A workshop that makes display pieces needs a clockwork figure for the windows of shoe repairers and for collectors' parlours. It is an old cobbler, seated on a chair on a low base, who tacks a heel on a shoe. The piece must draw the eye from across a street: both forearms work in time, the head nods and the eyelids blink. As the clockwork runs down he should seem to grow tired and doze.

Shop staff wind it several times a day, carry it with one hand under the base, and stop it when a customer is talking. No machinery may show from any side. It stands loose on a shelf, indoors, and gets knocked by sleeves and dusters. Lost keys are replaced from a clock supplier, so the winding square must suit a trade size. A clock repairer must be able to take the movement out for cleaning without breaking a glued joint.

| Need | Target or limit |
|---|---|
| Quantity | 60 a year |
| Height, in any pose | about half a metre, 570 mm at most |
| Footprint, key aside | 320 mm wide, 370 mm deep at most |
| Mass | 3 kg at most |
| Running time on one winding | 4 min at least |
| Hammer blows, freshly wound | 80 to 120 a minute |
| Hammer and shoe in the hands | 12 g each |
| Winding square | clock key No. 9, 4.5 mm across flats |
| Hard twist of the key | 3 N m, either way |
| Sideways knock high on the head | 7 N |
| Push on a hand | 10 N, down on the hammer hand or sideways on the other |
| Stopping | by hand at any moment, with the spring left wound |

## Design

## What the spring has to lift

I estimate each forearm, with its prop, at about 40 g, with its centre some 56 mm from the elbow: 0.040 × 9.81 × 56 = 22 N mm. The shoe arm comes to about 23.5 N mm and the bowed head to 40 N mm. These small torques decide most of the design, because one spring must lift the arms some 350 times.

The knocks set the strength. He weighs an estimated 2.8 kg, or 27.5 N, and the movement draws his centre some 7 mm to his right. Pushed that way at 470 mm height, the 315 mm wide base tips at 27.5 × 150 / 470 = 8.8 N; toward his left it takes 9.6 N. The head therefore never sees more than 10 N for long. A knock from the front has still to be worked out, since chair and movement stand behind the middle of the base.

## Where to hide the movement

| Choice | Taken | Alternative | Why it loses |
|---|---|---|---|
| Place of movement | upright in the torso | on its side in the base | 73 mm plates under a 9 mm panel make the base 60 mm deeper. The piece grows from 512 to 572 mm, over the limit, and the wires must climb through seat and waist |
| Hammer blow | the arm's own weight | a spring that doubles the force | lifting then takes 19 N mm at the cam in place of 9.5 |
| Arm timing | both cams on one shaft | one shaft each | blow and shoe must never drift apart |
| Governor | fly on a plain pinion | fly on a worm | a worm needs a crosswise arbor with its own bearings; here two plates carry everything |

Two brass plates stand 28 mm apart on four pillars, with the cams outside them. Shoulders, waist and legs are fixed.

## A spring for four minutes

The mainspring is 16 × 0.45 × 1600 mm in a going barrel. It gives about 0.97 N m wound and 0.1 N m less with each turn. Four turns release 0.77 × 2π × 4 = 19 J.

The train is 72:15, 60:10, 90:10 and 116:10. One barrel turn gives 28.8 turns of the arm shaft, and its cams have three lobes. Four turns therefore give 4 × 28.8 × 3 = 346 blows. At an estimated mean of 75 a minute that lasts 4.6 min. The falling torque slows the fly, and this is the doze.

Torque at the arm shaft:

- Available when wound: 970 × 15/72 × 10/60 = 34 N mm; after four turns, 20 N mm.
- Hammer: 22 × 30.5°/71° = 9.5 N mm.
- Shoe, at its steepest: 23.5 × 0.34 = 8 N mm.
- Head, through the 6:1 stage: 40 × 0.26 / 6 = 1.7 N mm.

The peaks add up to 19 N mm. That leaves friction 15 N mm when wound and almost none at the end, where the train's momentum must carry the peaks. So the forearms are thin shells, the hands and the held shoe must be printed with sparse infill, and pivots are hardened steel in reamed brass.

## Tacking, nodding, dozing

A drop cam lifts the hammer over 78° of each 120°, then lets go. The heel stops the hammer 1.5° before the follower reaches the cam's bottom, so the blow lands on leather and not in the train. The left elbow's axis is tilted 30°, which swings the hammer inward, and the shoe is held so that the hammer's face lands flat on the heel. A smooth cam dips the shoe while the hammer rises.

Two slow cams work the head (15° of travel) and the lids (46°). The head makes two short nods and one long droop per turn, and the lids stay shut in the droop.

Followers turn about a 5 mm bar through the shoulders. Four 0.5 mm wire ropes carry the motion on. Weight keeps the wires of arms and head taut; a light spring shuts the lids. The lids' wire crosses the neck's axis, so that a nod hardly moves them. Each wire ends in an M2 stud between two nuts in a swivel, with 1.6 mm of adjustment each way. There is no electric cable.

## Winding and stopping

A backward twist of 3 N m, with the wound spring's 0.97 N m behind it, puts 3970 / 10.9 = 364 N on the click. The click's pivot lies beyond the tips of the ratchet's teeth, so this load draws it in. The 4.5 mm square sees 3000 / (0.208 × 4.5³) = 158 MPa in torsion. The hole for the ratchet's pin can raise that locally about fourfold, so the arbor is hardened.

To stop him, a rod slides 6 mm and brings a 12 mm disc 2 mm into the fly's circle. A wire spring rubs on the rod and keeps it there.

## Pieces at sixty a year

This quantity doesn't repay moulds for sculpted skins, so they are printed thin and painted. Most flat metal parts are laser cut, and most round ones turned.

| Pieces | Material | Process and what it asks |
|---|---|---|
| Base panel; mouldings | plywood; oak | routed; mouldings mitred, with a ledge for the panel |
| Chair | beech | turned sticks with 8 mm tenons; routed seat and crest |
| Seat block, worn shoes | pine | routed |
| Clothes, head, hands, lids | ASA | printed; clothes and head as shells |
| Cap; side flap | felt | formed on blocks |
| Held sole and heel | leather | laser cut |
| Hammer head; handle | cast iron; beech | milled; turned |
| Plates, wheels | brass C260 | laser cut, reamed; wheels hobbed |
| Barrel, cams, bushes, pillars | brass C360 | turned; cams milled, barrel hobbed |
| Arbors, ratchet, click | steel C45 | turned or laser cut, hardened |
| Followers, elbow levers, right arm bracket | spring steel | laser cut, kept flat |
| Left arm bracket | steel C45 | laser cut, bent, then hardened |
| Head lever | steel S355 | laser cut, bent at R2.5 |
| Key | mild steel S235 | bow laser cut, pipe turned and broached; brazed |

Mainspring, glass eyes, wig, tassels, wire studs, stays, shoulder screws and fasteners are bought.

## Putting him together, and opening him again

1. Build barrel and arbors, close the plates, then add ratchet, cams and followers. The movement can be tried on the bench.
2. Set it with its pine block on two pegs in the breeches and screw it from below. Add waistcoat, collar and head.
3. Fit eyes and lids through the open crown and connect their wire.
4. Screw on each arm with its bracket. Adjust the hammer's wire with the hammer on the heel and a 0.3 mm feeler under its follower.
5. Add sleeves, wig, cap and spectacles. Screw the figure to the chair, close the two back hatches, glue the felt flap to the waistcoat by its top edge alone, and screw the chair to the base.

With the flap lifted, the hatches come off while he sits: 13.5 mm back, then sideways. For a full service he is unscrewed from the chair. With the hatches and the magnet-held sleeves off, the wires of arms and lids are unclipped. The arms with their brackets, the cap, head, stop knob and waistcoat come off, and then the movement.

## Against the brief

The model that follows doesn't have the stronger mainspring asked for below, nor the barrel, click, fly and train to go with it. They must be in it before release.

| Target | Verdict |
|---|---|
| 60 a year | met: special forming tools are few and simple, such as the blocks for cap and flap and the fly's mandrel |
| Height | met: about 512 mm with the head raised |
| Footprint | met: 315 × 335 mm |
| 3 kg | to be tested: estimated 2.8 kg, to which the stronger spring and its barrel will add |
| One hand under the base | not shown: the mouldings reach the shelf all round, so they need a finger gap, and his balance on one hand has to be tried |
| Seen from across a street | to be tested in a window: the hammer hand swings 103 × 0.506 = 52 mm, the shoe hand only 110 × 0.105 = 12 mm; if that is lost, its cam must dip it further |
| 4 min | missed when he is halted on the way: after little more than one turn he may not start again. Left to run, about 4.6 min if clean and oiled, still to be tested |
| 80 to 120 blows/min | to be tested: some 100 expected, and to be worked out again with the stronger spring and its fly |
| 12 g props | to be tested with the running torque, which includes them |
| Key No. 9 | met: 4.5 mm square |
| 3 N m on the key | to be tested: about 630 MPa at the arbor's pin hole, so the arbor must be tempered to yield above that. Forward, with the spring fully wound, its hook takes 3000 / 5 = 600 N, or 600 / 4.9 = 122 MPa in shear |
| 7 N on the head | to be tested: 198 MPa in the steel lever at the neck; the printed crossbar is unproven |
| 10 N on a hand | to be tested: 10 × 92 / (12 × cos 30°) = 89 N in the hammer's wire and its crimp. Sideways, the elbow's nut must clamp with at least 1100 / 2 = 550 N, and the elbow lever sees 1100 / 1.54 = 714 MPa |
| Stop with the spring wound | met: the disc blocks the fly |
| Nothing mechanical on view | open at the arms: the sleeves are cut away toward the body, and some 300 mm up a gap of about 10 mm beside the waistcoat may show the steel brackets from the front. The cut must be made smaller or lined with dark cloth before release. On his right side met: a felt flap on the waistcoat covers the stop knob and the 13 mm hole of the winding square, which would both show on his right side. The knob is pressed through the flap to stop him, and the flap lifts for winding and for pulling the knob out again |
| Movement out without breaking glue | met: screws, clips, magnets and the cap's press fit hold all that has to come off |

Weak spots, of which the first must be mended:

- Starting from the worst pose may take 0.86 N m, nearly all that the wound spring gives. Dirt or dry pivots will stop him. After 1.1 turns the spring is down to 0.97 - 0.1 × 1.1 = 0.86 N m; halted later than that, he may not start again, so the mainspring must give more than 0.86 / 0.57 = 1.5 times the torque; barrel, click, fly and train have to be worked out anew for it, since the fly has no room to grow where it is.
- PLA softens at about 55 to 60 °C, so in full sun it would need a blind, which would hide him from the street. The printed pieces are therefore of ASA, which stays firm to about 90 °C but shrinks more and is weaker, so their fits and the head's crossbar need a trial.
- With the movement in the chest he is top-heavy. A 285 mm wide base would tip at 27 × 135 / 470 = 7.8 N, little more than the brief's 7 N, so the base is 315 mm wide. It carries no ballast: 0.4 kg of steel would bring him to 3.2 kg, over the limit. At 10 N the neck lever sees 198 × 10 / 7 = 283 MPa.

design.py (build123d, millimetres) builds the pieces and their assembly, and ends with product, the parts list, where each made piece names the folder of its shop programs. Its other words: bodies: what moves as one, the first standing still; joins: how the copies of a body hold; joints: a tree, each at 0 in the pose drawn; stops: copies that meet at the end of a range; couples: gears, screws, belts and cables; followers: pushed along until they touch; springs: their two ends; cables: drawn only; order: each copy with the way it comes from, and how far; show: about six seconds of the product at work; beside: lies by the product; bends: pressed aside as the other moves; yearly: how many are made in a year; spec: the ratings, loads, sizes and flows of such a product; tools: tool points with their payload. Part 1 of 4:

FILE: design.py
"""Clockwork seated cobbler automaton. He looks along -y; his left hand, with the hammer, is at +x."""
import math
from functools import cache
from itertools import accumulate

from build123d import *


# Base: an oak-faced panel, lipped with a mitred moulding
BASE_W, BASE_D, BASE_CUT, BASE_H = 315, 335, 57, 22
PANEL_T, LEDGE = 9, 4  # the panel lies on a ledge of the moulding
MOULD_W, MOULD_STEP, MOULD_STEP_Z, MOULD_BEVEL, MOULD_ROUND = 8, 2.5, 13, 5, 2

# Chair
SEAT_W, SEAT_FRONT, SEAT_BACK, SEAT_Z, SEAT_T, SEAT_CORNER, SEAT_ROUND = 150, 14, 160, 188, 14, 14, 4
TENON_D, TENON_L, TENON_PLAY = 8, 9, 0.1
FRONT_LEG = (78, -13, BASE_H), (63, 36, SEAT_Z - SEAT_T)  # foot and top of the left leg
REAR_LEG = (71, 149, BASE_H), (50, 143, SEAT_Z - SEAT_T)
FOOT_PILOT_D, FOOT_PILOT_L, FOOT_SINK = 1.8, 14, 1  # screws from below
FOOT_SCREW_HOLE, SEAT_SCREW_HOLE = (2.8, 5), (3.8, 7)  # hole and countersink
BACK_Y, POST_X, SPINDLE_X, CREST_Z, CREST_T, CREST_ROUND = 146, 64, 21, 433, 14, 3
CREST_ARCH, CREST_FOOT, CREST_CURVE = 15.5, 7, 24
CREST_LINE = [(74, 0), (71, 25), (27, 36), (0, 49)]
# Turnings: height, diameter, and how far the line swells on the way there
LEG_TURNING = [(10, 10, 0), (28, 12, 0), (30, 10, 0), (35, 10, 1.6), (37, 10, 0), (43, 10, 2), (45, 10, 0), (49, 10, 1.2), (56, 10.5, 0),
               (99, 16, 1), (101, 14, 0), (106, 14, 1.5), (108, 16, 0), (147, 12, 1)]
POST_TURNING = [(0, 14, 0), (100, 14, 0.5), (112, 11, 0), (114, 11, 0), (121, 11, 1.7), (123, 11, 0), (130, 11, 1.7), (132, 11, 0), (184, 12, 1.3),
                (186, 11, 0), (192, 11, 1.5), (194, 11, 0), (198, 11, 1), (CREST_Z - SEAT_Z, 13, 0.6)]
SPINDLE_TURNING = [(0, 11, 0), (100, 11, 0.8), (112, 9, 0), (119, 9, 1.5), (121, 9, 0), (184, 9, 1.3), (190, 9, 1.2), (196, 9, 0), (CREST_Z - SEAT_Z, 13, 1)]

# Pivots of the figure, as (y, z)
SHOULDER, ELBOW, NECK, EYE = (56, 340), (17, 275), (47, 383), (-6.5, 426)
ELBOW_X, EYE_X, NECK_LEAN = 71, 14, 24
ELBOW_TILT = {1: 30, -1: 0}  # the left elbow is turned out, so that the hammer swings down and inward, onto the heel

# Rows: height, left, right, front, back, fullness (2 is an ellipse; front and back if they differ), y of the widest line
# Relief: degrees round from the front, height, half length, half breadth, slant of the length, rise
WALL, FIT = 1.8, 0.15
WAIST_Z, WAIST_RIM, BREECHES_WALL = 243, 3, 1.6
TORSO = [(WAIST_Z, -61, 61, 8, 124, (2.5, 3), 66), (260, -61, 61, 7, 124, (2.5, 3), 66), (290, -60, 60, 6.5, 122, (2.5, 3), 66), (315, -60, 60, 7, 120, (2.5, 3), 65),
         (335, -61, 61, 14, 119, (2.6, 3), 64), (350, -62, 62, 19, 117, (3, 3), 64), (361, -64, 64, 23, 113, (3.4, 3), 65), (369, -62, 62, 28, 108, (3, 2.8), 68),
         (376, -52, 52, 39, 103, 2.4, 73), (383, -39, 39, 57, 97, 2.2, 79), (388, -24, 24, 71, 91, 2, 82), (390, -8, 8, 79, 86, 2, 83)]
TORSO_FOLDS = [(s * a, z, l, b, s * t, h) for s in (-1, 1) for a, z, l, b, t, h in [(32, 272, 16, 2.5, 8, 1.2), (38, 300, 22, 4, 40, 1), (45, 325, 16, 3, 60, -0.8)]]
LAPEL, LAPEL_T = [(0, 322), (36, 350), (34, 355), (44, 355), (38, 395), (0, 395)], 2.2
BINDING = [(17, 315), (25, 339), (31, 355), (39, 367), (54, 372), (74, 372), (74, 364), (48, 364), (38, 345), (38, 315)]  # round each armhole
BINDING_T, NECK_BAND, NECK_BAND_FROM = 1.2, 4, 16  # the band stands up behind the collar
VEE = [(0, 340), (11, 358), (21, 380)]
PLACKET_Y, PLACKET_W, BUTTON_Z, BUTTON_D, BUTTON_SHANK = 5.5, 12, (319, 304, 289, 274, 259), 8, 3
HATCH_SEAM = [(45, 349), (75, 285), (75, WAIST_Z - 5), (140, WAIST_Z - 5), (140, 349)]  # the two halves of the waistcoat's back are hatches
HATCH_TIP, HATCH_DRAW = 58, 13.5  # each is drawn back toward the chair, and then out to its side
ARMHOLE, ARMHOLE_R = (55, 346), 12
HATCH_SCREWS = [(s * 33, y, z) for s in (1, -1) for y, z in ((110, 343), (116, 249))]  # x, face of the lug, z: between spindle and post of the chair
HATCH_PILOT, HATCH_PAD, LUG_W = 1.7, 3.4, 9
COAT_WAY, FORK_W, FORK_TIP, FORK_LEAD = 115, 14, 4, 1.5  # as the waistcoat goes on, two forks in its shoulders take the top of the movement
SLEEVE_GAP, STOP_GAP = 1, 1.5  # to the waistcoat and its binding
SIDE_FLAP, SIDE_FLAP_T = [(56, 303), (66, 303), (94, 294), (94, 274), (66, 255), (44, 255), (43, 270)], 1.2  # it hides the stop knob and the winding hole
SIDE_FLAP_CUP = (11, 7.5, 17.2)  # radii and height of the bulge over the knob
COAT_SCREW = (17, 249)  # y and z of the joint between the waistcoat's boss and a lug of the breeches
COLLAR_IN, COLLAR_OUT, COLLAR_H, STUD_DROP, SHIRT_T = 24.5, 26.7, 15, 5, 8
HIPS = [(141, -68, 68, -26, 0, 3, -12), (147, -79, 79, -33, 36, 3.2, -2), (162, -85, 85, -34, 94, 3.2, 22), (182, -86, 86, -28, 132, 3, 50), (200, -82, 82, -20, 137, 3, 58),
        (220, -75, 75, -6, 134, 2.8, 63), (234, -66, 66, 4, 128, (2.5, 3), 66), (WAIST_Z, -62, 62, 7, 125, (2.5, 3), 66)]
HIP_FOLDS = [(s * a, z, l, b, s * t, h) for s in (-1, 1) for a, z, l, b, t, h in [(52, 185, 34, 5, -62, 3.5), (68, 190, 36, 5, -45, 3), (60, 186, 30, 4, -52, -2.5),
             (92, 198, 30, 4, -20, 2.5), (45, 226, 36, 3.5, 0, 2.5), (110, 214, 24, 4, 30, 2)]]
HIP_HEM = [(22, 140), (22, 149), (50, 157), (76, 166.5), (98, 177.5), (103, SEAT_Z), (140, SEAT_Z), (140, 140)]  # where the cloth hangs beside the seat
LEG_AT, KNEE_Z = {1: (34, -77), -1: (-25, -75)}, 162  # he sits a little to his left
THIGH = [(-30, -31, 31, 172, 228, 2.3), (0, -37, 37, 163, 227, 2.3), (30, -33, 33, 163, 218, 2.3), (55, -28, 28, 164, 209, 2.3), (76, -27.5, 27.5, 164, 205, 2.4),
         (92, -23, 23, 166, 202, 2.3), (101, -14, 14, 172, 196, 2.1), (104.5, -1.3, 1.3, 182.7, 185.3, 2)]  # along -y
THIGH_FOLDS = [(180, 8, 40, 4, 15, 3), (170, 34, 36, 4, -18, 2.6), (195, 56, 30, 3.5, 12, 2.2), (180, 76, 30, 3, 0, 1.5), (100, 40, 26, 4, 50, 2.4), (260, 40, 26, 4, -50, 2.4)]
KNEE_BAND_D, KNEE_BAND_H, LEG_SPIGOT_D, LEG_SPIGOT_L = 45, 16, 20, 11
SHOE_FLOOR, SHOE_MOUTH, SHOE_MOUTH_Y = 24, (24, 40), -6
STOCKING = [(BASE_H + SHOE_FLOOR, -11.7, 11.7, -25.7, 13.7, 2), (54, -11.6, 11.6, -24.2, 13.5, 2), (63, -11.5, 11.5, -18, 13.3, 2, -4), (72, -12.5, 12.5, -13.5, 13.3, 2), (88, -13.5, 13.5, -13.5, 14.5, 2),
            (112, -16, 16, -15.5, 18, 2), (138, -18.5, 18.5, -18, 21, 2), (KNEE_Z, -19.5, 19.5, -19.5, 20, 2)]
SHOE = [(-19.5, -2, 2, 16, 28, 2, 20), (-18.8, -5, 5, 12, 35, 2.4, 17), (-16.5, -9, 9, 9, 40, 3, 14), (-8, -14, 14, 8, 41, (4, 5), 13), (8, -15.5, 15.5, 8, 35, (4, 5), 12), (22, -16.5, 16.5, 3, 34, (4, 3.4), 7), (30, -17.5, 17.5, 0, 32, (5, 2.8), 4),
        (42, -18, 18, -1, 20, (6, 2.4), 3), (53, -15.5, 15.5, -1, 13, (6, 2.5), 3), (60, -10, 10, 0, 10, (4, 2.5), 3), (62, -3, 3, 1, 6, 2, 3)]  # along -y from the ankle
HEEL_W, HEEL_L, HEEL_Y, HEEL_H, HEEL_BLEND = 20, 21, 3, 12, 2
WELT, WELT_H, WELT_FROM = 0.9, 4, 26  # the edge of the sole stands proud round the forepart
FLAP_W, FLAP_Y, FLAP_Z = 18, (-45, -25), 12  # the tongue under the buckle stands as proud
BUCKLE_AT, BUCKLE_SLOPE, BUCKLE = (0, -35, 27.7), 45, (13, 10, 0.91)
UPPER_SLEEVE = [(251, 67, 75, 13, 21, 2), (254, 59, 83, 5, 29, 2), (262, 51, 90, -3, 36, 2), (275, 47, 94, -7, 40, 2), (292, 44, 93, -3, 47, 2.1), (312, 41, 90, 8, 57, 2.3), (332, 42, 87, 22, 69, 2.4),
                (347, 45, 84, 33, 74, 2.4), (358, 50, 81, 40, 72, 2.3), (365, 56, 74, 47, 66, 2), (367, 62, 68, 53, 60, 2)]
SLEEVE_FOLDS = [(5, 326, 26, 3, 70, 2), (38, 320, 30, 3, 82, 2.4), (70, 322, 30, 3.5, 95, 2.4), (104, 325, 26, 3, 100, 2.4), (138, 315, 28, 3, 88, 2), (75, 286, 16, 3, -35, 1.6)]
ELBOW_BALL, ELBOW_MOUTH = 19, {1: (18, 14), -1: (18.4, 9)}  # the mouth's radius and flare
ELBOW_ROWS = [(z, -r, r, -r, r * 1.18, 2, 0) for z, r in ((-18.8, 3), (-16.5, 9.4), (-11, 15.5), (-5, 18.3), (0, ELBOW_BALL), (6, 18))]
FOREARM = {1: ELBOW_ROWS + [(15, -16, 16, -16, 18, 2, 0), (24, -16, 16, -16.5, 15.5, 2), (44, -16, 16, -17, 15.5, 2), (65, -15, 15, -16, 14, 2), (69, -15, 15, -17, 15.5, 2), (87, -14, 14, -17, 16, 2)],
           -1: ELBOW_ROWS + [(15, -17, 17, -17.5, 19, 2, 0), (38, -19, 19, -25, 18, 2), (60, -22, 20, -33, 18, 2), (74, -25, 20, -37, 16, 2), (82, -24, 19, -36, 15, 2)]}
CUFF_SEAM = {1: 66, -1: 68}
FOREARM_FOLDS = {1: [(100, 30, 22, 2.5, 35, 1.8), (110, 44, 22, 2.5, 30, 2), (170, 52, 18, 4, 0, 2), (80, 56, 18, 2, 40, 1.4), (250, 38, 22, 2.5, -30, 1.5)],
                 -1: [(90, 40, 26, 3, 25, 2), (100, 58, 26, 3, 15, 2), (170, 46, 20, 4, 0, 2), (270, 50, 26, 3, -25, 2), (40, 60, 24, 3, 60, 1.5)]}
FOREARM_YAW, FOREARM_PITCH, FOREARM_WALL = {1: 27, -1: -14}, {1: 3, -1: 0}, 1.4
WRIST_D, WRIST_L, WRIST_UP = 15, 8, 2
PALM = {1: [(-1, -7, 7, -5, 10, 2), (4, -8, 8, -5, 14, 2), (11, -9, 8, -1, 25, 2.4), (19, -8, 7, 1, 29, 2.8), (25, -6, 5, 3, 28, 2.8), (28, -3, 1, 7, 24, 2)],
        -1: [(-1, -7, 7, -5, 10, 2), (5, -7, 7, -6, 12, 2), (13, -6, 9, -8, 15, 2.4), (21, -4, 11, -10, 14, 2.6), (28, 0, 12, -10, 6, 2.4), (32, 4, 10, -8, -1, 2)]}
FINGER_D, FINGER_PITCH = 6.6, 6
FIST, HAMMER_YAW, HAMMER_LEAN = (18, -74, 297), 80, 24
HANDLE_D, HANDLE_BELOW, HANDLE_L, HANDLE_EYE_D = 6.5, 15, 40, 4
HAMMER_W, HAMMER_FACE, HAMMER_FACE_H, HAMMER_FACE_TILT, HAMMER_RIM = 6, (-20.5, 2), 10, 12, 2.5  # the middle of the face, from the foot of the eye
HAMMER_LINE = [(-12, 6), (-4, 7.5), (12, 7.5), (27, 2), (26.5, 0.8), (15, 4), (3.5, 0), (-3.5, 0), (-11, 1.3)]  # over neck and eye to the pane, and back
HELD_SPIN, HELD_STRUCK = 40, (2, -8)  # the shoe's turn about the blow, and where that lands from the back of the heel
HELD = [(0, -3, 3, 0, 12, 2, 1), (2, -7.5, 7.5, 0, 15, 3, 1), (10, -10, 10, 0, 15, 3.5, 1), (28, -9.5, 9.5, 0, 16, 3, 1), (42, -11.5, 11.5, 0, 12, 2.5, 1), (54, -10, 10, 0, 8, 2.5, 1),
        (61, -6, 6, 0, 6, 2.2, 1), (63, -2, 2, 0, 3, 2, 1)]
HELD_SOLE_T, HELD_HEEL_T, HELD_HEEL_L = 2, 4, 17
HEAD = [(361, -7, 7, 40, 54, 2, 47), (366, -15.5, 15.5, 31.5, 62.5, 2, 47), (373, -20.7, 20.7, 26.3, 67.7, 2, 47), (380, -22.8, 22.8, 23.5, 69.8, 2, 47), (382.5, -23, 23, 14, 70, (1.8, 2), 47),
        (384.5, -23, 23, 2, 70, (1.9, 2), 46), (388, -23.3, 23.3, -5, 69.4, (2.1, 2), 44), (394, -24.5, 24.5, -9, 67.2, (2.3, 2), 38), (402, -28, 28, -12, 64, (2.4, 2), 29), (413, -32, 32, -16.5, 62, (2.5, 2), 22),
        (426, -34.5, 34.5, -20, 60, (2.6, 2.1), 18), (438, -36, 36, -25, 57, (2.5, 2.1), 15), (450, -37.5, 37.5, -28.5, 52, (2.2, 2.1), 11), (463, -37.5, 37.5, -29, 47, 2, 9)]
SKULL = [(358, -8, 8, 39, 55, 2, 47), (367, -14, 14, 33, 61, 2, 47), (374, -19, 19, 28, 66, 2, 47), (383, -21, 21, 25, 68, 2, 47), (387, -21, 21, 6, 67.5, (1.8, 2), 45), (393, -21.5, 21.5, -4, 65, 2.1, 38),
         (402, -25, 25, -8, 61.5, (2.3, 2), 29), (413, -29, 29, -11.5, 59.5, (2.4, 2), 22), (426, -31, 31, -12.5, 57.5, (2.6, 2.1), 18), (438, -33.5, 33.5, -20, 54, (2.4, 2.1), 15),
         (450, -35, 35, -25.5, 49, (2.1, 2), 11), (462, -35, 35, -26, 45, 2, 9), (476, -34, 34, -27, 42, 2, 7)]
FACE = [(0, 421, 9, 3.8, 90, 3), (0, 413, 7, 5, 90, 5), (0, 408, 7, 4.6, 0, 7.5),  # nose
        (0, 400.5, 13, 1.8, 0, 0.9), (0, 397.5, 15, 1.1, 0, -2), (0, 395, 11, 1.6, 0, 0.9), (0, 388.5, 11, 3.5, 0, 2),  # lips and chin
        (0, 440, 24, 1.1, 0, -0.9), (0, 443.5, 26, 1.1, 0, -0.9), (0, 447, 22, 1, 0, -0.7)  # furrows
        ] + [(s * a, z, l, b, s * t, h) for s in (-1, 1) for a, z, l, b, t, h in [
            (10, 406.5, 3.6, 2.8, 0, 3.2), (21, 425.5, 8.5, 4.5, 0, -2.6), (21, 433, 10, 2.4, 8, 2.4), (4, 435, 3.5, 1.1, 90, -0.6),  # nostril, socket, brow, frown
            (30, 413, 9, 5.5, 20, 2.8), (22, 419.5, 7, 1.1, 10, -0.7), (23, 404, 9, 1.8, -35, -1.5), (22, 399, 6, 1.3, 22, -1.7),  # cheek, smile
            (42, 399, 9, 2.4, 80, -1.4), (42, 424, 5, 1, -15, -0.7), (62, 397, 24, 4, 36, 1.6), (72, 394, 18, 3.5, 40, -1.2)]]  # creases, jaw
EAR_AT, EAR = (34, 27, 429), (6.5, 11.5, 6)  # half width, half height, how far it stands off
EYE_D, LID_GAP, LID_T, LID_EDGE, LID_SPAN, SOCKET_R, GAZE, WINDOW = 12, 0.35, 0.9, 174, 80, 7.7, 195, (6.2, 2.9)
CAP_AT, CAP_LEAN, CAP_D, CAP_TOP_D, CAP_H, CAP_T, CAP_ROUND = (0, 9, 456), 7, 82, 79, 46, 2.4, 3.5
CROWN_H, CAP_GRIP = 10, 0.25  # the felt is stretched over the open crown
WIG_T, WIG_LINE = 4, [(-4, 470), (-4, 451), (1, 441), (9, 435), (16, 436), (20, 443), (33, 443), (38, 435), (52, 427), (80, 422), (80, 470)]
WIG_LOCKS = [(a, 442, 22, 1.8, 70 if a > 0 else 110, 1.3) for a in range(-174, 180, 12)] + [(s * a, 443, l, b, 0, h) for s in (-1, 1) for a, l, b, h in ((125, 22, 13, 6), (62, 9, 30, -2.5))]
CORD_D, CORD_ARCH, CORD_X, KNOT, TASSEL_D, TASSEL_L = 4.5, 5.5, 43.5, (46, 29, 8.5), 6.5, 19  # knot: degrees round, out from the middle, radius
TASSELS = [(26, 9), (36, 12), (47, 3), (72, 2)]  # degrees round from the front, and the drop of its cord
SPEC_WIRE, SPEC_R, SPEC_X, SPEC_AT, BRIDGE_RISE = 0.9, 7.5, 14.5, (-21, 413), 55
TEMPLE_X, TEMPLE_L, TEMPLE_RISE, TEMPLE_SPLAY, TEMPLE_BENDS = 37, 46, 13, 58, (3, 12)

# Key
KEY_PIPE_D, KEY_PIPE_L, KEY_LOBE_R, KEY_LOBE_X, KEY_EYE_D, KEY_BOW_T, KEY_REACH = 10, 52, 10.5, 22, 9, 3.04, 67
KEY_AT, KEY_TURN, KEY_ROLL = (-15, -253), 50, 6
KEY_RING, KEY_RING_W, KEY_RING_D = 45, 1.3, 9.2  # a groove near the mouth
KEY_SLOT, KEY_SLOT_W, KEY_SQUARE, KEY_SOCKET, KEY_PILOT = 8, 3.175, 4.6, 9, (4.8, 13)  # the socket of a clock key No. 9
RIBBON_W, RIBBON_T = 7, 0.4
RIBBON_TAILS = [[(-105, -235), (-82, -247), (-56, -252), (-37, -245), (-31, -222), (-33, -184)], [(-54, -286), (-61, -268), (-55, -253)]]


def turned(p, angle, about=(0, 0)):
    c, s, x, y = math.cos(math.radians(angle)), math.sin(math.radians(angle)), p[0] - about[0], p[1] - about[1]
    return about[0] + c * x - s * y, about[1] + s * x + c * y


def polar(origin, length, angle):
    return turned((origin[0] + length, origin[1]), angle, origin)


def bearing(a, b):
    return math.degrees(math.atan2(b[1] - a[1], b[0] - a[0]))


def less(a, b):
    return a[0] - b[0], a[1] - b[1]

# The movement stands in the torso, its arbors along x
SHEET, THIN, WASHER_T, SHAKE, PLAY, PRESS, PIN_GRIP, SOLDER_GAP, LEAD = 1.9, 1.52, 0.5, 0.15, 0.05, 0.04, 0.02, 0.15, 0.3
PLATE_GAP, INSIDE = 28, -39  # INSIDE: the inner face of the right plate, from which the arbors are measured
RIGHT_FACE, LEFT_FACE = INSIDE - SHEET, INSIDE + PLATE_GAP + SHEET
BLOCK, BLOCK_AT, BLOCK_CORNER, SEAT_SCREWS = (88, 62, 36), (-14, 67), 10, [(-26, 67), (16, 67)]
BLOCK_PILOTS = (2, 16), (2.4, 21)  # from above and from below
BLOCK_PEGS, BLOCK_PEG_D, BLOCK_PEG_H, BLOCK_PEG_PILOT = [(-38, 82), (16, 48)], 8, 3, 20  # pegs of the breeches place the block, and a screw through each holds it
BLOCK_Z = SEAT_Z + BREECHES_WALL
FOOT_FLANGE, FOOT_HOLE, FOOT_PITCH, FOOT_RIM, BEND_R = 12.5, 8, 42, 5, 1.5

# Train: module, teeth of the wheel and of the pinion, shift of the pinion. At 1 rpm of the barrel: 4.8, 28.8, 259 and 3007 rpm
GREAT, SECOND, THIRD, FOURTH = (0.7, 72, 15, 0.3), (0.6, 60, 10, 0.4), (0.4, 90, 10, 0.4), (0.3, 116, 10, 0.35)
BACKLASH, PINION_TOP = 0.12, 0.75  # of the module; the leaves are topped, which leaves them a land of 0.4 modules or more
CENTRES = lambda stage: stage[0] * (stage[1] + stage[2]) / 2
FAST = polar(SHOULDER, 23, 262.5)
SLOW = polar(FAST, CENTRES(SECOND), -10)
BARREL = polar(SLOW, CENTRES(GREAT), -70)
MIDDLE = polar(FAST, CENTRES(THIRD), 235)
FLY = polar(MIDDLE, CENTRES(FOURTH), 265)
STOP = polar(FLY, 21, -45)
STAY = polar(SHOULDER, 13, 100)
PILLARS = [STAY, (94, 334), (38, 246), (96, 246)]
PILLAR_D, PILLAR_SPIGOT, PILLAR_SPIGOT_L, TAP_DEPTH = 8, 5, 1.6, 9
PLATE = [(31, 239), (104, 239), (104, 338), (62, 360), (45, 360), (31, 322)]
PLATE_WINDOWS = [[(48, 245), (86, 245), (86, 251), (48, 251)], [(49, 280), (72, 274), (72, 293), (58, 293), (57, 307), (49, 307)], [(66, 324), (84, 322), (84, 338), (68, 346)]]
HORN_R, BAR_D, CAM_BORE, STOUT_BORE, FINE_PIVOT = 6, 5, 3, 4, 2

# Going barrel: a mainspring of 16 x 0.45 x 1600 gives 0.97 N m wound and 0.1 N m less with each turn. Cams and fly use four turns, in about five minutes
BARREL_D, BARREL_BORE, BARREL_FROM, BARREL_TO, BARREL_FLOOR, BARREL_TEETH, LID_D, BARREL_LID_T = 48, 45, 1, 21.5, 2, 4, 46, 1.6
CORE_D, CORE_JOURNAL, WIND_PIVOT, BACK_PIVOT, SQUARE, SQUARE_END = 10, 8, 7, 5, 4.5, -18
SPRING_W, SPRING_T, SPRING_HALF_TURNS = 16, 0.45, 37
HOOKS, HOOK_GAP, EYE_PLAY = {"arbor": (2.5, 8, 3, 4.2), "barrel": (2, 2.2, 2.4, 3.2)}, 0.5, 0.2  # shank, its length, neck, head
HOOK_AT = (BARREL_FROM + BARREL_LID_T + BARREL_TO - BARREL_FLOOR) / 2
RATCHET_TEETH, RATCHET_R, RATCHET_ROOT, RATCHET_T, RATCHET_SQUARE, RATCHET_PIN, RATCHET_PIN_L = 16, 12, 9.8, 3.04, 4.7, 1.5, 8
RATCHET_X = RIGHT_FACE - 0.1 - RATCHET_T
CLICK, CLICK_BUSH, CLICK_HUB = (BARREL[0] + 15, BARREL[1] + 12.6), 5, 5  # its pivot lies beyond the tips of the teeth, so that the load draws it in
CLICK_WIRE, STOP_WIRE = (0.5, 3), (0.7, 4)  # diameter, and degrees that the leg is set in
WIRE_SPRING_EYE, WIRE_SPRING_TAIL, WIRE_SPRING_L, SMALL_WASHER_T = 1.8, 2.5, 24, 0.3
CLICK_BACK, SPRING_SEAT = 3, (2.2, 5, 1.21)  # its straight back, above the pivot; a seat lifts the wire to the middle of that back
CLICK_SPRING = (BARREL[0] - 20, CLICK[1] + CLICK_BACK + CLICK_WIRE[0] / 2 - WIRE_SPRING_EYE)

# Arbors: rows of place and diameter, from the inner face of the right plate
PINIONS = {"slow": (GREAT, 16.5, 23), "fast": (SECOND, 22, 26.5), "middle": (THIRD, 3, 8), "fly": (FOURTH, 0.8, 4.5)}
WHEELS = {"slow": (SECOND, 23, 2.28, 4.5), "fast": (THIRD, 4.5, 2.28, 4), "middle": (FOURTH, 3 - THIN, THIN, 3)}  # stage, from, thickness, bore
WHEEL_WAY = {"slow": -1, "fast": 1, "middle": 1}  # the way that each is pressed on
FLY_R, FLY_FROM, FLY_W, FLY_T, FLY_ARBOR_D, FLY_FOLD, FLY_BEND = 17, 9, 18.5, 0.3, 2.4, 50, 1.2
END, PIVOT, STOUT, FINE = PLATE_GAP - SHAKE, CAM_BORE - PLAY, STOUT_BORE - PLAY, FINE_PIVOT - PLAY
# A taper leads each wheel onto its seat. The right pivots are pointed and of different lengths, so that the plate finds them one by one
ARBORS = {"slow": [(-4.4, SHAKE, PIVOT), (SHAKE, 23, 4), (23, 25.5, 4.5 + PRESS), (26, END, 4.3), (END, 54.5, PIVOT)],
          "fast": [(-15.5, SHAKE, PIVOT), (SHAKE, 3.8, 3.8), (4.3, 6.78, 4 + PRESS), (6.78, END, 4.8), (END, 60.5, STOUT)],
          "middle": [(-3.9, SHAKE, FINE), (SHAKE, 0.8, 2.8), (1.3, 3, 3 + PRESS), (3, END, 2.6), (END, 30.3, FINE)],
          "fly": [(-3.5, SHAKE, FINE), (SHAKE, END, FLY_ARBOR_D), (END, 30.3, FINE)]}
POINT_D, POINT_ANGLE, NOTCH_W, NOTCH_DEPTH = 0.5, 30, 3.175, 0.5  # each cam's set screw stands in a notch, which times and places the cam
STOP_D, STOP_BODY, STOP_DISC, STOP_TRAVEL, STOP_NOSE, STOP_STEM_D, STOP_STEM_L, STOP_KNOB_D, KNOB_TAP = 4, 6, (5, 8, 12), 6, -10, 6, 19, 10, 6.5
STOP_SPRING = (STOP[0] + 20, STOP[1] - STOP_D / 2 + PLAY / 2 - STOP_WIRE[0] / 2 + WIRE_SPRING_EYE)

# Levers and pull wires. A positive angle lowers a forearm, bows the head and shuts the lids; weight keeps the wires of arms and head taut
STAYS = {1: (40, 40), -1: (30,)}
ARM_X = LEFT_FACE + WASHER_T + sum(STAYS[1])  # inner face of each arm bracket
FLOAT, SPIGOT_L, SLEEVE_D, SLEEVE_SPIGOT, BUSH_D, BUSH_SPIGOT, BUSH_BORE, BUSH_PLAY, FOLLOWER_BUSH_L = 0.2, 4.4, 8, 7, 7.5, 6, 4, 0.03, 12.1
ROCKER_D, ROCKER_SPIGOT, ROCKER_FLAT, ROCKER_HUB, CRANK_SPIGOT_L = 9, 8, 3.3, 6.2, 6.7  # follower and crank have D-holes, on flats in one plane
ELBOW_TAB, BRACKET_BEND = 9, 3  # from the left bracket's bend to the elbow
CRANK_X, ELBOW_LEVER_Z = ARM_X - FLOAT - CRANK_SPIGOT_L, FLOAT + SPIGOT_L - THIN
NOD_X = LEFT_FACE + FLOAT + SPIGOT_L  # the shoulders that the followers seat on
LID_X = NOD_X + FOLLOWER_BUSH_L + FLOAT
HAMMER_X = LID_X + FOLLOWER_BUSH_L + FLOAT
SHOE_X = RIGHT_FACE - FLOAT - SPIGOT_L
PULL_D, PULL_OFF, PIN_D, PIN_NECK, PIN_HEAD = 0.5, 1, 2, 3, 4.8
# At the movement each wire ends in an M2 stud, which two nuts hold in a swivel: 1.6 mm of adjustment each way, and a clip to free it
SWIVEL_D, SWIVEL_L, SWIVEL_FLATS, SWIVEL_BORE, SWIVEL_HOLE, SWIVEL_PLAY, SWIVEL_GROOVE, SWIVEL_END = 5, 5.2, 3.5, 2.2, 3, 0.1, (0.6, 1.9), 0.8
STUD_D, STUD_THREAD, STUD_BARREL, FERRULE, FERRULE_FROM = 2, 10, 6, (1.1, 2, 3.5), 4.5
NOSE_R, FINGER_L, LEVER_W, LEVER_HUB, LEVER_EYE = 1.5, 4.5, 3.6, 5.6, 3
ARM_LEVERS, NOD_LEVERS, LID_LEVERS = (12, 13), (15, 22), (7, 25)  # radius at the joint and at the follower; each stands square to its wire at half stroke
ARM_RATIO = {h: ARM_LEVERS[1] / ARM_LEVERS[0] / math.cos(math.radians(tilt)) for h, tilt in ELBOW_TILT.items()}
NOD_RATIO, LID_RATIO = -NOD_LEVERS[1] / NOD_LEVERS[0], LID_LEVERS[1] / LID_LEVERS[0]
ELBOW_PIN, SHOULDER_PIN, ARM_NOSE = polar((0, 0), ARM_LEVERS[0], 151), polar(SHOULDER, ARM_LEVERS[1], 151), polar(SHOULDER, 18, 229)
HEAD_PIN, NOD_PIN, NOD_NOSE = polar(NECK, NOD_LEVERS[0], -42), polar(SHOULDER, NOD_LEVERS[1], 144), polar(SHOULDER, 26, 333)
LID_TAIL, LID_PIN, LID_NOSE = polar(EYE, LID_LEVERS[0], 23), polar(SHOULDER, LID_LEVERS[1], 38), polar(SHOULDER, 26, 325)
LID_CORD_X = LID_X - THIN - PULL_OFF  # this wire crosses the neck's axis, so a nod hardly shifts the lids
SPRING_HOOK = 2.7  # from the middle of an eye to a spring's first coil
# Close-wound pull springs: wire, outside, coils. The return springs keep the followers of head and lids on their cams; the other shuts the lids
# when their wire gives. The forearms have none: their whole weight, some 22 N mm each, keeps them on their cams
COILS = {"return": (0.3, 3.5, 50), "lid": (0.2, 3, 70)}
LID_HOOK = (-21, 451)
LID_SPRING_L = round(math.dist(LID_TAIL, LID_HOOK) - 2 * SPRING_HOOK, 1)
RETURN_EYE, RETURN_POST, RETURN_POST_D, RETURN_POST_L = polar(SHOULDER, 15, 38), PILLARS[1], 5, 20  # both return springs are hooked on a post
RETURN_L = round(math.dist(RETURN_EYE, RETURN_POST) - SPRING_HOOK - RETURN_POST_D / 2, 1)
CAM_T, CAM_HUB_D, CAM_HUB_L, CAM_FILLET = 3, 11, 6, 1.7
SWING, NOD, BLINK = {1: (-16, 13), -1: (0, 6)}, (-4, 11), 46  # ranges of forearms, head and lids
# What each cam does: degrees of its shaft, and the angle of the joint there
HAMMER_RISE, HAMMER_EASE, LOBES = 78, 14, 3  # a steady lift that eases off, then the drop: some 100 blows a minute wound, 55 after three turns
HAMMER_SPARE = 1.5  # the heel stops the hammer so many degrees short of the cam's bottom; the fall takes 0.1 s, of 0.19 s between two lobes when wound
SHOE_PLAY = [(0, 0), (32, SWING[-1][1]), (60, 0), (120, 0)]  # it dips while the hammer rises, and is up again for the blow
NOD_PLAY = [(0, 0), (4, 0), (32, 6), (76, 0), (104, 6), (148, 0), (152, 0), (215, NOD[1]), (245, NOD[1]), (335, NOD[0]), (340, NOD[0]), (360, 0)]  # two nods and a doze
LID_PLAY = [(0, 0), (14, 0), (62, BLINK), (66, BLINK), (100, 0), (145, 0), (210, BLINK), (275, BLINK), (310, 0), (360, 0)]
TONGUE, TONGUE_W, BRACKET_W, PEG_D = (16, 26), 6, 10, 4
SLEEVE_PAD, MAGNET = ((SHOULDER[0] + ELBOW[0]) / 2, (SHOULDER[1] + ELBOW[1]) / 2), (6, 2)
SLEEVE_PEGS = [polar(SLEEVE_PAD, s, bearing(ELBOW, SHOULDER)) for s in (7, -7)]
SLEEVE_SLOT = [(3, 283), (38, 351), (49, 359), (61, 358), (63, 338), (27, 272)]
ELBOW_SLOT, ELBOW_SLOT_W = [(25, -7), (-7, -7), (-14.5, -3), (-14.5, 10), (-12, 14), (-11, 28), (25, 28)], 20
HELD_PEG = (0, -30, 10)
NECK_SKIRT, CROSSBAR_Z, CROSSBAR_T, HEAD_HUB, HEAD_FLANGE, HEAD_SCREWS, CLINCH_HOLE = 11, 23.5, 3, 7, (-3, 15, 7.5), [(2.5, 2), (2.5, 10)], 4.2
HEAD_BEND_R = 2.5
EYE_ROD_D, EYE_ROD_L, LID_BORE, LID_PIN_HOLE = 2, 50, 2.2, 2.1


def eased(keys, at):
    """The value between two keys, on half a cosine wave; the keys repeat."""
    at %= keys[-1][0]
    (a, u), (b, v) = next(pair for pair in zip(keys, keys[1:]) if at <= pair[1][0])
    return u + (v - u) * (1 - math.cos(math.pi * (at - a) / (b - a))) / 2


UP, DOWN = (Align.CENTER, Align.CENTER, Align.MIN), (Align.CENTER, Align.CENTER, Align.MAX)
FORWARD = Plane(origin=(0, 0, 0), x_dir=(1, 0, 0), z_dir=(0, -1, 0))  # rows along -y, with heights for front and back


def aim(origin, yaw=0.0, pitch=0.0):
    """A frame whose z looks forward, turned by yaw toward -x and raised by pitch; its y is up."""
    a, b = math.radians(yaw), math.radians(pitch)
    return Plane(origin=origin, x_dir=(math.cos(a), -math.sin(a), 0), z_dir=(-math.sin(a) * math.cos(b), -math.cos(a) * math.cos(b), math.sin(b)))


def side(x, at=(0, 0), turn=0.0, way=1):
    """The place of a piece that is drawn in side view: its x and y are y and z, and its z points to +x or -x."""
    return Plane.YZ.location * Location((*at, x), (0, 0, turn)) * Rot(90 - 90 * way, 0, 0)


def stations(rows, count):
    """Rows at even steps, on curves that pass through the given ones and never overshoot them."""
    flat = [(*r[:5], *(r[5] if isinstance(r[5], tuple) else (r[5], r[5])), r[6] if len(r) > 6 else (r[3] + r[4]) / 2) for r in rows]
    steps = [math.hypot(b[0] - a[0], 0.6 * max(abs(v - u) for u, v in zip(a[1:5], b[1:5]))) for a, b in zip(flat, flat[1:])]
    rates = [[(v - u) / h for u, v in zip(a, b)] for a, b, h in zip(flat, flat[1:], steps)]
    slopes = [rates[0], *([2 * p * q / (p + q) if p * q > 0 else 0 for p, q in zip(a, b)] for a, b in zip(rates, rates[1:])), rates[-1]]
    starts, out = [0, *accumulate(steps)], []
    for i in range(count):
        s = i * starts[-1] / (count - 1)
        k = max(j for j in range(len(steps)) if starts[j] <= s)
        t, h = (s - starts[k]) / steps[k], steps[k]
        out.append([(1 + 2 * t) * (1 - t) ** 2 * a + t * (1 - t) ** 2 * h * p + t * t * (3 - 2 * t) * b + t * t * (t - 1) * h * q
                    for a, b, p, q in zip(flat[k], flat[k + 1], slopes[k], slopes[k + 1])])
    return out


def sections(rows, relief=(), wall=0.0, ends=(0, 0), grid=(24, 32), crowd=0.0, at=Plane.XY):
    """The outlines of a sculpted body, to be lofted. wall draws them in (or out, if negative); ends: how far the first and the last
    move inward; grid: outlines, and points on each; crowd gathers the points at the front."""
    laid, faces = stations(rows, grid[0]), []
    low, high = laid[0][0], laid[-1][0]
    girth = max(r[2] - r[1] + r[4] - r[3] for r in laid) / 4
    for z, x0, x1, y0, y1, n_front, n_back, mid in laid:
        half, front, back = (x1 - x0) / 2 - wall, mid - y0 - wall, y1 - mid - wall
        if min(half, (front + back) / 2) < 1.2:
            continue
        height, points = z + (ends[0] * (high - z) - ends[1] * (z - low)) / (high - low), []
        for k in range(grid[1]):
            even = 2 * math.pi * k / grid[1] - math.pi
            a = even - crowd * math.sin(even)
            u, v = math.sin(a), -math.cos(a)
            n = n_front if v < 0 else n_back
            full, rise = (abs(u) ** n + abs(v) ** n) ** (-1 / n), 0
            for place, level, length, breadth, slant, amount in relief:
                along, across = turned((math.remainder(a - math.radians(place), 2 * math.pi) * girth, z - level), -slant)
                rise += amount * math.exp(-(along / length) ** 2 - (across / breadth) ** 2)
            points.append(Vector((x0 + x1) / 2 + (half * full + rise) * u, mid + ((front if v < 0 else back) * full + rise) * v, height))
        outline = Edge.make_spline([at.from_local_coords(p) for p in points], periodic=True, parameters=list(range(grid[1] + 1)))
        faces.append(Face(Wire([outline])))
    return faces


def turning(rows):
    """The half section of a turned piece, from its rows of height, diameter and swell."""
    with BuildSketch(Plane.XZ) as half:
        with BuildLine():
            points = [(r[1] / 2, r[0]) for r in rows]
            Polyline(points[-1], (0, points[-1][1]), (0, points[0][1]), points[0])
            for a, b, row in zip(points, points[1:], rows[1:]):
                if len(row) > 2 and row[2]:
                    SagittaArc(a, b, -row[2])
                else:
                    Line(a, b)
        make_face()
    return half.sketch


def outline(points, plane=Plane.XY, both=False):
    """A polygon as a sketch; both: the points are its right half."""
    points = list(points) + [(-x, y) for x, y in reversed(points) if x] * both
    if sum(a[0] * b[1] - a[1] * b[0] for a, b in zip(points, points[1:] + points[:1])) < 0:
        points.reverse()
    with BuildSketch(plane) as shape:
        Polygon(*points, align=None)
    return shape.sketch


def limb(joints, d):
    """A finger: round bones between slightly thicker knuckles."""
    with BuildPart() as finger:
        for a, b in zip(joints, joints[1:]):
            add(Solid.make_cylinder(d / 2 - 0.2, (Vector(b) - Vector(a)).length, Plane(a, z_dir=Vector(b) - Vector(a))))
        with Locations(*joints):
            Sphere(d / 2, rotation=(20, 35, 0))
    return finger.part


def bent_wire(d, start, heading, moves):
    """Wire bent in the plane z = 0. A move is a straight length, or (degrees to the left, radius)."""
    with BuildPart() as wire:
        with BuildLine() as path:
            here, way = start, heading
            for move in moves:
                if isinstance(move, tuple):
                    angle, radius = move
                    hand = math.copysign(90, angle)
                    centre = polar(here, radius, way + hand)
                    there = polar(centre, radius, way - hand + angle)
                    ThreePointArc(here, polar(centre, radius, way - hand + angle / 2), there)
                    way += angle
                else:
                    there = polar(here, move, way)
                    Line(here, there)
                here = there
        with BuildSketch(Plane((*start, 0), x_dir=(0, 0, 1), z_dir=(*polar((0, 0), 1, heading), 0))):
            Circle(d / 2)
        sweep(path=path.wire())
    return wire.part


# ---------------------------------------------------------------- base and chair
def leg_frame(ends, hand=1):
    """A chair leg's place: origin at the foot, z along it, x the way it leans."""
    foot, top = (Vector(hand * x, y, z) for x, y, z in ends)
    way = (top - foot).normalized()
    return Plane(foot, x_dir=way.cross(Vector(0, 0, -1)).cross(way), z_dir=way)


LEG_FRAMES = [leg_frame(ends, hand) for ends in (FRONT_LEG, REAR_LEG) for hand in (1, -1)]
FOOT_SCREWS = [Plane(f.origin - f.z_dir * (PANEL_T / f.z_dir.Z - FOOT_SINK), z_dir=-f.z_dir) for f in LEG_FRAMES]
MOULD_LENGTHS = {"side": BASE_D - 2 * BASE_CUT, "end": BASE_W - 2 * BASE_CUT, "corner": BASE_CUT * math.sqrt(2)}
MITRE = math.tan(math.radians(22.5))


def panel_outline():
    with BuildSketch() as plan:
        Rectangle(BASE_W - 2 * MOULD_W, BASE_D - 2 * MOULD_W)
        chamfer(plan.vertices(), BASE_CUT - MOULD_W * (2 - math.sqrt(2)))
    return plan.sketch


def make_base_panel():
    with BuildPart() as panel:
        extrude(Plane.XY.offset(BASE_H - PANEL_T) * panel_outline(), PANEL_T)
        with Locations(*[f.offset(2 * FOOT_SINK) for f in FOOT_SCREWS]):
            CounterSinkHole(FOOT_SCREW_HOLE[0] / 2, FOOT_SCREW_HOLE[1] / 2 + 2 * FOOT_SINK, 2 * PANEL_T, 90)
    return panel.part


def moulding(length):
    ledge_z = BASE_H - PANEL_T
    with BuildPart() as strip:
        with BuildSketch(Plane.YZ) as section:
            Polygon((0, 0), (MOULD_W + LEDGE, 0), (MOULD_W + LEDGE, ledge_z), (MOULD_W, ledge_z), (MOULD_W, BASE_H), (MOULD_STEP + MOULD_BEVEL, BASE_H),
                    (MOULD_STEP, BASE_H - MOULD_BEVEL), (MOULD_STEP, MOULD_STEP_Z), (0, MOULD_STEP_Z), align=None)
            chamfer(section.vertices().group_by(Axis.X)[0].sort_by(Axis.Y)[-1], MOULD_ROUND)
        extrude(amount=length / 2, both=True)
        extrude(outline([(length / 2 + MITRE, -1), (length / 2 - 20 * MITRE, 20)], both=True), BASE_H, mode=Mode.INTERSECT)
    return strip.part


def make_side_moulding():
    return moulding(MOULD_LENGTHS["side"])


def make_end_moulding():
    return moulding(MOULD_LENGTHS["end"])


def make_corner_moulding():
    return moulding(MOULD_LENGTHS["corner"])


BACK_XS = (-POST_X, -SPINDLE_X, SPINDLE_X, POST_X)
LEG_SOCKETS = [Plane(Vector(hand * ends[1][0], *ends[1][1:]), z_dir=leg_frame(ends, hand).z_dir) for ends in (FRONT_LEG, REAR_LEG) for hand in (1, -1)]


def seat_outline():
    with BuildSketch() as plan:
        with Locations((0, (SEAT_FRONT + SEAT_BACK) / 2)):
            RectangleRounded(SEAT_W, SEAT_BACK - SEAT_FRONT, SEAT_CORNER)
    return plan.sketch


def make_seat():
    with BuildPart() as seat:
        extrude(Plane.XY.offset(SEAT_Z - SEAT_T) * seat_outline(), SEAT_T)
        fillet(seat.edges().group_by(Axis.Z)[-1] + seat.edges().group_by(Axis.Z)[0], SEAT_ROUND)
        with Locations(*[(x, BACK_Y, SEAT_Z) for x in BACK_XS]):
            Hole(TENON_D / 2, TENON_L + 1)
        with Locations(*LEG_SOCKETS):
            Hole(TENON_D / 2, TENON_L)
        with Locations(*[Plane((*p, SEAT_Z - SEAT_T), z_dir=(0, 0, -1)) for p in SEAT_SCREWS]):
            CounterSinkHole(SEAT_SCREW_HOLE[0] / 2, SEAT_SCREW_HOLE[1] / 2, SEAT_T, 90)
    return seat.part


def leg_turning(ends):
    length, tenon = math.dist(*ends), TENON_D - TENON_PLAY
    return turning([(-2, LEG_TURNING[0][1]), *LEG_TURNING, (length - 2, tenon), (length + TENON_L - 0.5, tenon), (length + TENON_L, tenon - 1)])


def leg_lean(ends):
    return math.degrees(math.acos(leg_frame(ends).z_dir.Z))


def chair_leg(ends):
    with BuildPart() as leg:
        revolve(leg_turning(ends), Axis.Z)
        split(bisect_by=Plane.XY.rotated((0, -leg_lean(ends), 0)))  # the foot stands level
        Hole(FOOT_PILOT_D / 2, FOOT_PILOT_L)
    return leg.part


def make_front_leg():
    return chair_leg(FRONT_LEG)


def make_rear_leg():
    return chair_leg(REAR_LEG)


def upright(rows):
    tenon, top = TENON_D - TENON_PLAY, rows[-1][0]
    with BuildPart() as stick:
        revolve(turning([(-TENON_L, tenon - 1), (0.5 - TENON_L, tenon), (0, tenon), *rows, (top, tenon), (top + TENON_L - 0.5, tenon), (top + TENON_L, tenon - 1)]), Axis.Z)
    return stick.part


def make_back_post():
    return upright(POST_TURNING)


def make_spindle():
    return upright(SPINDLE_TURNING)


def crest_outline():
    with BuildSketch() as shape:
        with BuildLine():
            FilletPolyline(*CREST_LINE, *[(-x, y) for x, y in reversed(CREST_LINE[:-1])], radius=CREST_CURVE)
            Line(CREST_LINE[0], (-CREST_LINE[0][0], 0))
        make_face()
        for a, b in zip(BACK_XS, BACK_XS[1:]):
            with Locations(((a + b) / 2, 0)):
                SlotOverall(2 * CREST_ARCH, b - a - 2 * CREST_FOOT, rotation=90, mode=Mode.SUBTRACT)
    return shape.sketch


def make_crest_rail():
    with BuildPart() as crest:
        extrude(crest_outline(), CREST_T / 2, both=True)
        fillet([e for e in crest.edges() if abs(e.center().Z) > CREST_T / 2 - 0.1 and e.center().Y > 0.1], CREST_ROUND)
        with Locations(*[Plane((x, 0, 0), z_dir=(0, -1, 0)) for x in BACK_XS]):
            Hole(TENON_D / 2, TENON_L + 1)
    return crest.part


# ---------------------------------------------------------------- figure
NECK_FRAME = Plane((0, *NECK), x_dir=(1, 0, 0), z_dir=(0, *polar((0, 0), 1, 90 + NECK_LEAN)))
CAP_FRAME = Plane(CAP_AT, x_dir=(1, 0, 0), z_dir=(0, *polar((0, 0), 1, 90 + CAP_LEAN)))
ARM_FRAME = {h: aim((h * ELBOW_X, *ELBOW), FOREARM_YAW[h], FOREARM_PITCH[h]) for h in (1, -1)}
HAND_FRAME = {h: ARM_FRAME[h].offset(FOREARM[h][-1][0]) for h in (1, -1)}
HAMMER_FRAME = aim(FIST, HAMMER_YAW, -HAMMER_LEAN)
HANDLE_FRAME = Plane(FIST, x_dir=-HAMMER_FRAME.z_dir, z_dir=HAMMER_FRAME.y_dir)
HAMMER_PLACE = HANDLE_FRAME.location * Pos(0, 0, HANDLE_L) * Rot(90, 0, 0)
STRIP = bearing(SHOULDER, ELBOW)  # the way that the arm brackets run


def elbow_frame(x, tilt):
    """The middle of an elbow, with z along its axis."""
    return side(x, ELBOW, STRIP) * Rot(0, tilt, 0) * Rot(0, 0, -STRIP)


def swung(frame, angle):
    return frame * Rot(0, 0, angle) * frame.inverse()


TAB_SIN, TAB_COS = math.sin(math.radians(ELBOW_TILT[1])), math.cos(math.radians(ELBOW_TILT[1]))
TAB_FACE = (ARM_X + SHEET - ELBOW_TAB * TAB_SIN - ELBOW_X) / TAB_COS
ELBOW_SEAT = {h: elbow_frame(h * ELBOW_X, ELBOW_TILT[h]) * Pos(0, 0, z) for h, z in ((1, TAB_FACE), (-1, ELBOW_X - ARM_X))}  # the face of each bracket that its bush runs on
# The shoe is held so that, at the end of the stroke, the hammer's face lies flat on the tread of its heel
BLOW = swung(ELBOW_SEAT[1], SWING[1][1]) * HAMMER_PLACE * Location((*HAMMER_FACE, 0), (0, 0, HAMMER_FACE_TILT)) * Rot(0, -90, 0)
HELD_FRAME = Plane(BLOW * Rot(0, 0, HELD_SPIN) * Pos(-HELD_STRUCK[0], -HELD_STRUCK[1], HELD_SOLE_T + HELD_HEEL_T))
BUCKLE_FRAME = Plane(BUCKLE_AT, x_dir=(1, 0, 0), z_dir=(0, *polar((0, 0), 1, 90 + BUCKLE_SLOPE)))
STUD_FRAME = Plane(NECK_FRAME.from_local_coords((0, 0.5 - COLLAR_OUT, -STUD_DROP)), z_dir=-NECK_FRAME.y_dir)
HATCH_SEATS = [Plane((x, y + HATCH_PAD, z), z_dir=(0, 1, 0)) for x, y, z in HATCH_SCREWS]
PEG_SEATS = [Plane((*p, SEAT_Z), z_dir=(0, 0, -1)) for p in BLOCK_PEGS]
COAT_SEAT = Plane((0, COAT_SCREW[0] + HATCH_PAD, COAT_SCREW[1]), z_dir=(0, 1, 0))
SPEC_PLACE = Pos(0, *SPEC_AT)
TEMPLE_PLACES = [SPEC_PLACE * Rot(TEMPLE_RISE, 0, 0) * Rot(0, turn, 0) for turn in (0, 180)]
KEY_PLACE = Pos(*KEY_AT, KEY_PIPE_D / 2) * Rot(0, 0, KEY_TURN - 90) * Rot(0, KEY_ROLL, 0)


def seen_from(frame, plane):
    """A plane of the product, in the coordinates of a piece that lies in that frame."""
    return Plane(frame.location.inverse() * plane.location)


@cache
def torso(wall=0.0):
    with BuildPart() as body:
        loft(sections(TORSO, TORSO_FOLDS, wall, (-1 if wall else 0, wall), (40, 56)))
    return body.part


def hatch_outline(gap):
    with BuildSketch(Plane.YZ) as shape:
        add(outline(HATCH_SEAM))
        offset(amount=gap, kind=Kind.INTERSECTION)
    return shape.sketch


def vee(gap):
    return outline([(x + gap * bool(x), z - 2 * gap * (not x)) for x, z in VEE], FORWARD.offset(-NECK[0]), both=True)


def fork(x, width, d):
    """It straddles a pillar or stay of the movement."""
    half, mouth = FORK_W / 2, d / 2 + FIT
    with BuildPart() as part:
        with BuildSketch(Plane(side(x, STAY, COAT_WAY - 90))):
            add(outline([(0, 0), (mouth, 0), (mouth, FORK_LEAD - FORK_TIP), (mouth + FORK_LEAD, -FORK_TIP), (half, -FORK_TIP), (half, 40), (0, 40)], both=True))
            Circle(mouth, mode=Mode.SUBTRACT)
        extrude(amount=width / 2, both=True)
    return part.part

def make_waistcoat():
    with BuildPart() as facings:
        extrude(outline(LAPEL, FORWARD.offset(-SHOULDER[0]), both=True), 60)
        add(torso(-LAPEL_T), mode=Mode.INTERSECT)
    with BuildPart() as binding:
        for hand in (1, -1):
            extrude(outline(BINDING, Plane.YZ.offset(hand * 55)), 15, both=True)
        add(torso(-BINDING_T), mode=Mode.INTERSECT)
    with BuildPart() as band:
        with Locations(NECK_FRAME):
            Cylinder(COLLAR_OUT + NECK_BAND, COLLAR_H, align=DOWN)
        split(bisect_by=Plane(NECK_FRAME.from_local_coords((0, NECK_BAND_FROM)), z_dir=NECK_FRAME.y_dir))
    with BuildPart() as fittings:  # forks, and lugs for the hatches
        plate_x, slot = INSIDE - SHEET / 2, SHEET / 2 + FIT
        add([fork(plate_x, 14, PILLAR_D), fork(-plate_x, 8, 6.4)])
        extrude(outline([(slot + FORK_LEAD, -FORK_TIP), (slot, FORK_LEAD - FORK_TIP), (slot, 13)], Plane(side(plate_x, STAY, COAT_WAY - 90) * Rot(0, -90, 0)), both=True),
                FORK_W, both=True, mode=Mode.SUBTRACT)
        for x, y, z in HATCH_SCREWS[::2]:
            extrude(outline([(y, z - 4), (y, z + 6.5), (y + 10, z + 6.5), (y + 10, z + 14), (y - 6, z + 14), (y - 6, z - 4)], Plane.YZ.offset(x)), LUG_W / 2, both=True)
            with Locations(FORWARD.offset(-y) * Pos(x, z)):
                Hole(HATCH_PILOT / 2, 7)
        add(torso(WALL / 2), mode=Mode.INTERSECT)
    with BuildPart() as coat:
        add([torso(), facings.part, binding.part, band.part])
        with BuildSketch(FORWARD.offset(-PLACKET_Y)):
            with Locations((0, (BUTTON_Z[0] + BUTTON_Z[-1]) / 2)):
                SlotCenterToCenter(BUTTON_Z[0] - BUTTON_Z[-1], PLACKET_W, rotation=90)
        extrude(amount=-8)
        add(torso(WALL), mode=Mode.SUBTRACT)
        extrude(hatch_outline(FIT), 80, both=True, mode=Mode.SUBTRACT)
        with Locations(side(0, ARMHOLE)):
            Cylinder(ARMHOLE_R, 160, mode=Mode.SUBTRACT)
        extrude(vee(FIT), 60, mode=Mode.SUBTRACT)
        with Locations(NECK_FRAME):
            Cylinder(COLLAR_OUT + FIT, 2 * COLLAR_H + 10, mode=Mode.SUBTRACT)
        with Locations(*[FORWARD.offset(-PLACKET_Y) * Pos(0, z) for z in BUTTON_Z]):
            Hole(BUTTON_SHANK / 2 + FIT, 8)
        with Locations(side(-60, STOP)):
            Hole(STOP_STEM_D / 2 + STOP_GAP, 10)
        add(fittings.part)
        y, z = COAT_SCREW
        extrude(outline([(y, WAIST_Z), (y, z + 4), (y - 8.4, z + 4), (y - 8.4, WAIST_Z)], Plane.YZ), LUG_W / 2, both=True)
        with Locations(FORWARD.offset(-y) * Pos(0, z)):
            Hole(HATCH_PILOT / 2, 7)
    return coat.part


def back_hatch(hand):
    seats = [seat for seat in HATCH_SEATS if hand * seat.origin.X > 0]
    with BuildPart() as hatch:
        add(torso())
        with BuildPart(mode=Mode.SUBTRACT):
            add(torso(WALL))
            with Locations(*[seat.offset(-HATCH_PAD) for seat in seats]):  # pads for the screws
                Cylinder(4, 12, align=UP, mode=Mode.SUBTRACT)
        extrude(Pos(hand * FIT, 0) * hatch_outline(-FIT), 80, dir=(hand, 0, 0), mode=Mode.INTERSECT)
        split(bisect_by=Plane((0, HATCH_TIP, 0), z_dir=(0, 1, 0)))
        with Locations(side(0, ARMHOLE)):
            Cylinder(ARMHOLE_R, 160, mode=Mode.SUBTRACT)
        if hand < 0:
            with Locations(side(-60, BARREL)):
                Hole(KEY_PIPE_D / 2 + 1.5, 10)
        with Locations(*seats):
            Cylinder(2.5, 4, align=UP, mode=Mode.SUBTRACT)
            Hole(1.4, 10)
    return hatch.part


def make_left_hatch():
    return back_hatch(1)


def make_right_hatch():
    return back_hatch(-1)


def make_side_flap():
    """Felt, blocked to fit over the stop knob. Only its top edge is glued, so that it lifts for the key."""
    with BuildPart() as flap:
        extrude(outline(SIDE_FLAP, Plane.YZ.offset(-70)), 30)
        add(torso(-SIDE_FLAP_T), mode=Mode.INTERSECT)
        with Locations(side(-58, STOP, 0, -1)):
            Cone(*SIDE_FLAP_CUP, align=UP)
        add(torso(), mode=Mode.SUBTRACT)
        with Locations(side(-58, STOP, 0, -1)):
            Cone(*[size - SIDE_FLAP_T for size in SIDE_FLAP_CUP], align=UP, mode=Mode.SUBTRACT)
    return flap.part


def make_collar():
    with BuildPart() as collar:
        add(torso(0.3))
        add(torso(SHIRT_T), mode=Mode.SUBTRACT)
        extrude(vee(0), 60, mode=Mode.INTERSECT)  # the shirt front
        with Locations(NECK_FRAME):
            Cylinder(COLLAR_OUT, COLLAR_H, align=DOWN)
            Cylinder(COLLAR_IN, 2 * COLLAR_H + 10, mode=Mode.SUBTRACT)
        with Locations(STUD_FRAME):
            Cylinder(BUTTON_D / 2 + FIT, 5, align=UP, mode=Mode.SUBTRACT)
            Hole(BUTTON_SHANK / 2 + FIT, 4)
    return collar.part


def make_button():
    with BuildPart() as button:
        revolve(turning([(-1.5, BUTTON_SHANK), (0, BUTTON_SHANK), (0, BUTTON_D), (1, BUTTON_D), (2.5, 2, 0.4)]), Axis.Z)
    return button.part


def seat_room(grow):
    with BuildSketch(Plane.XY.offset(SEAT_Z + grow)) as room:
        with Locations((0, SEAT_FRONT + 100)):
            RectangleRounded(SEAT_W + 1 + 2 * grow, 201 + 2 * grow, SEAT_CORNER + grow)
    return room.sketch


def lap(wall):
    with BuildPart() as body:
        for hand, (x, y) in LEG_AT.items():
            folds = [(hand * a, z, l, b, hand * t, h) for a, z, l, b, t, h in THIGH_FOLDS]
            loft(sections(THIGH, folds, wall, (wall, wall), (44, 36), at=Plane((x, 0, 0), x_dir=(1, 0, 0), z_dir=(0, -1, 0))))
        if wall:  # a wall stands between the thighs
            with Locations(((LEG_AT[1][0] + LEG_AT[-1][0]) / 2, 0, KNEE_Z)):
                Box(2 * wall, 300, 200, mode=Mode.SUBTRACT)
        loft(sections(HIPS, HIP_FOLDS, wall, (wall, wall), (40, 84)))
        extrude(seat_room(wall), -60, mode=Mode.SUBTRACT)
    return body.part
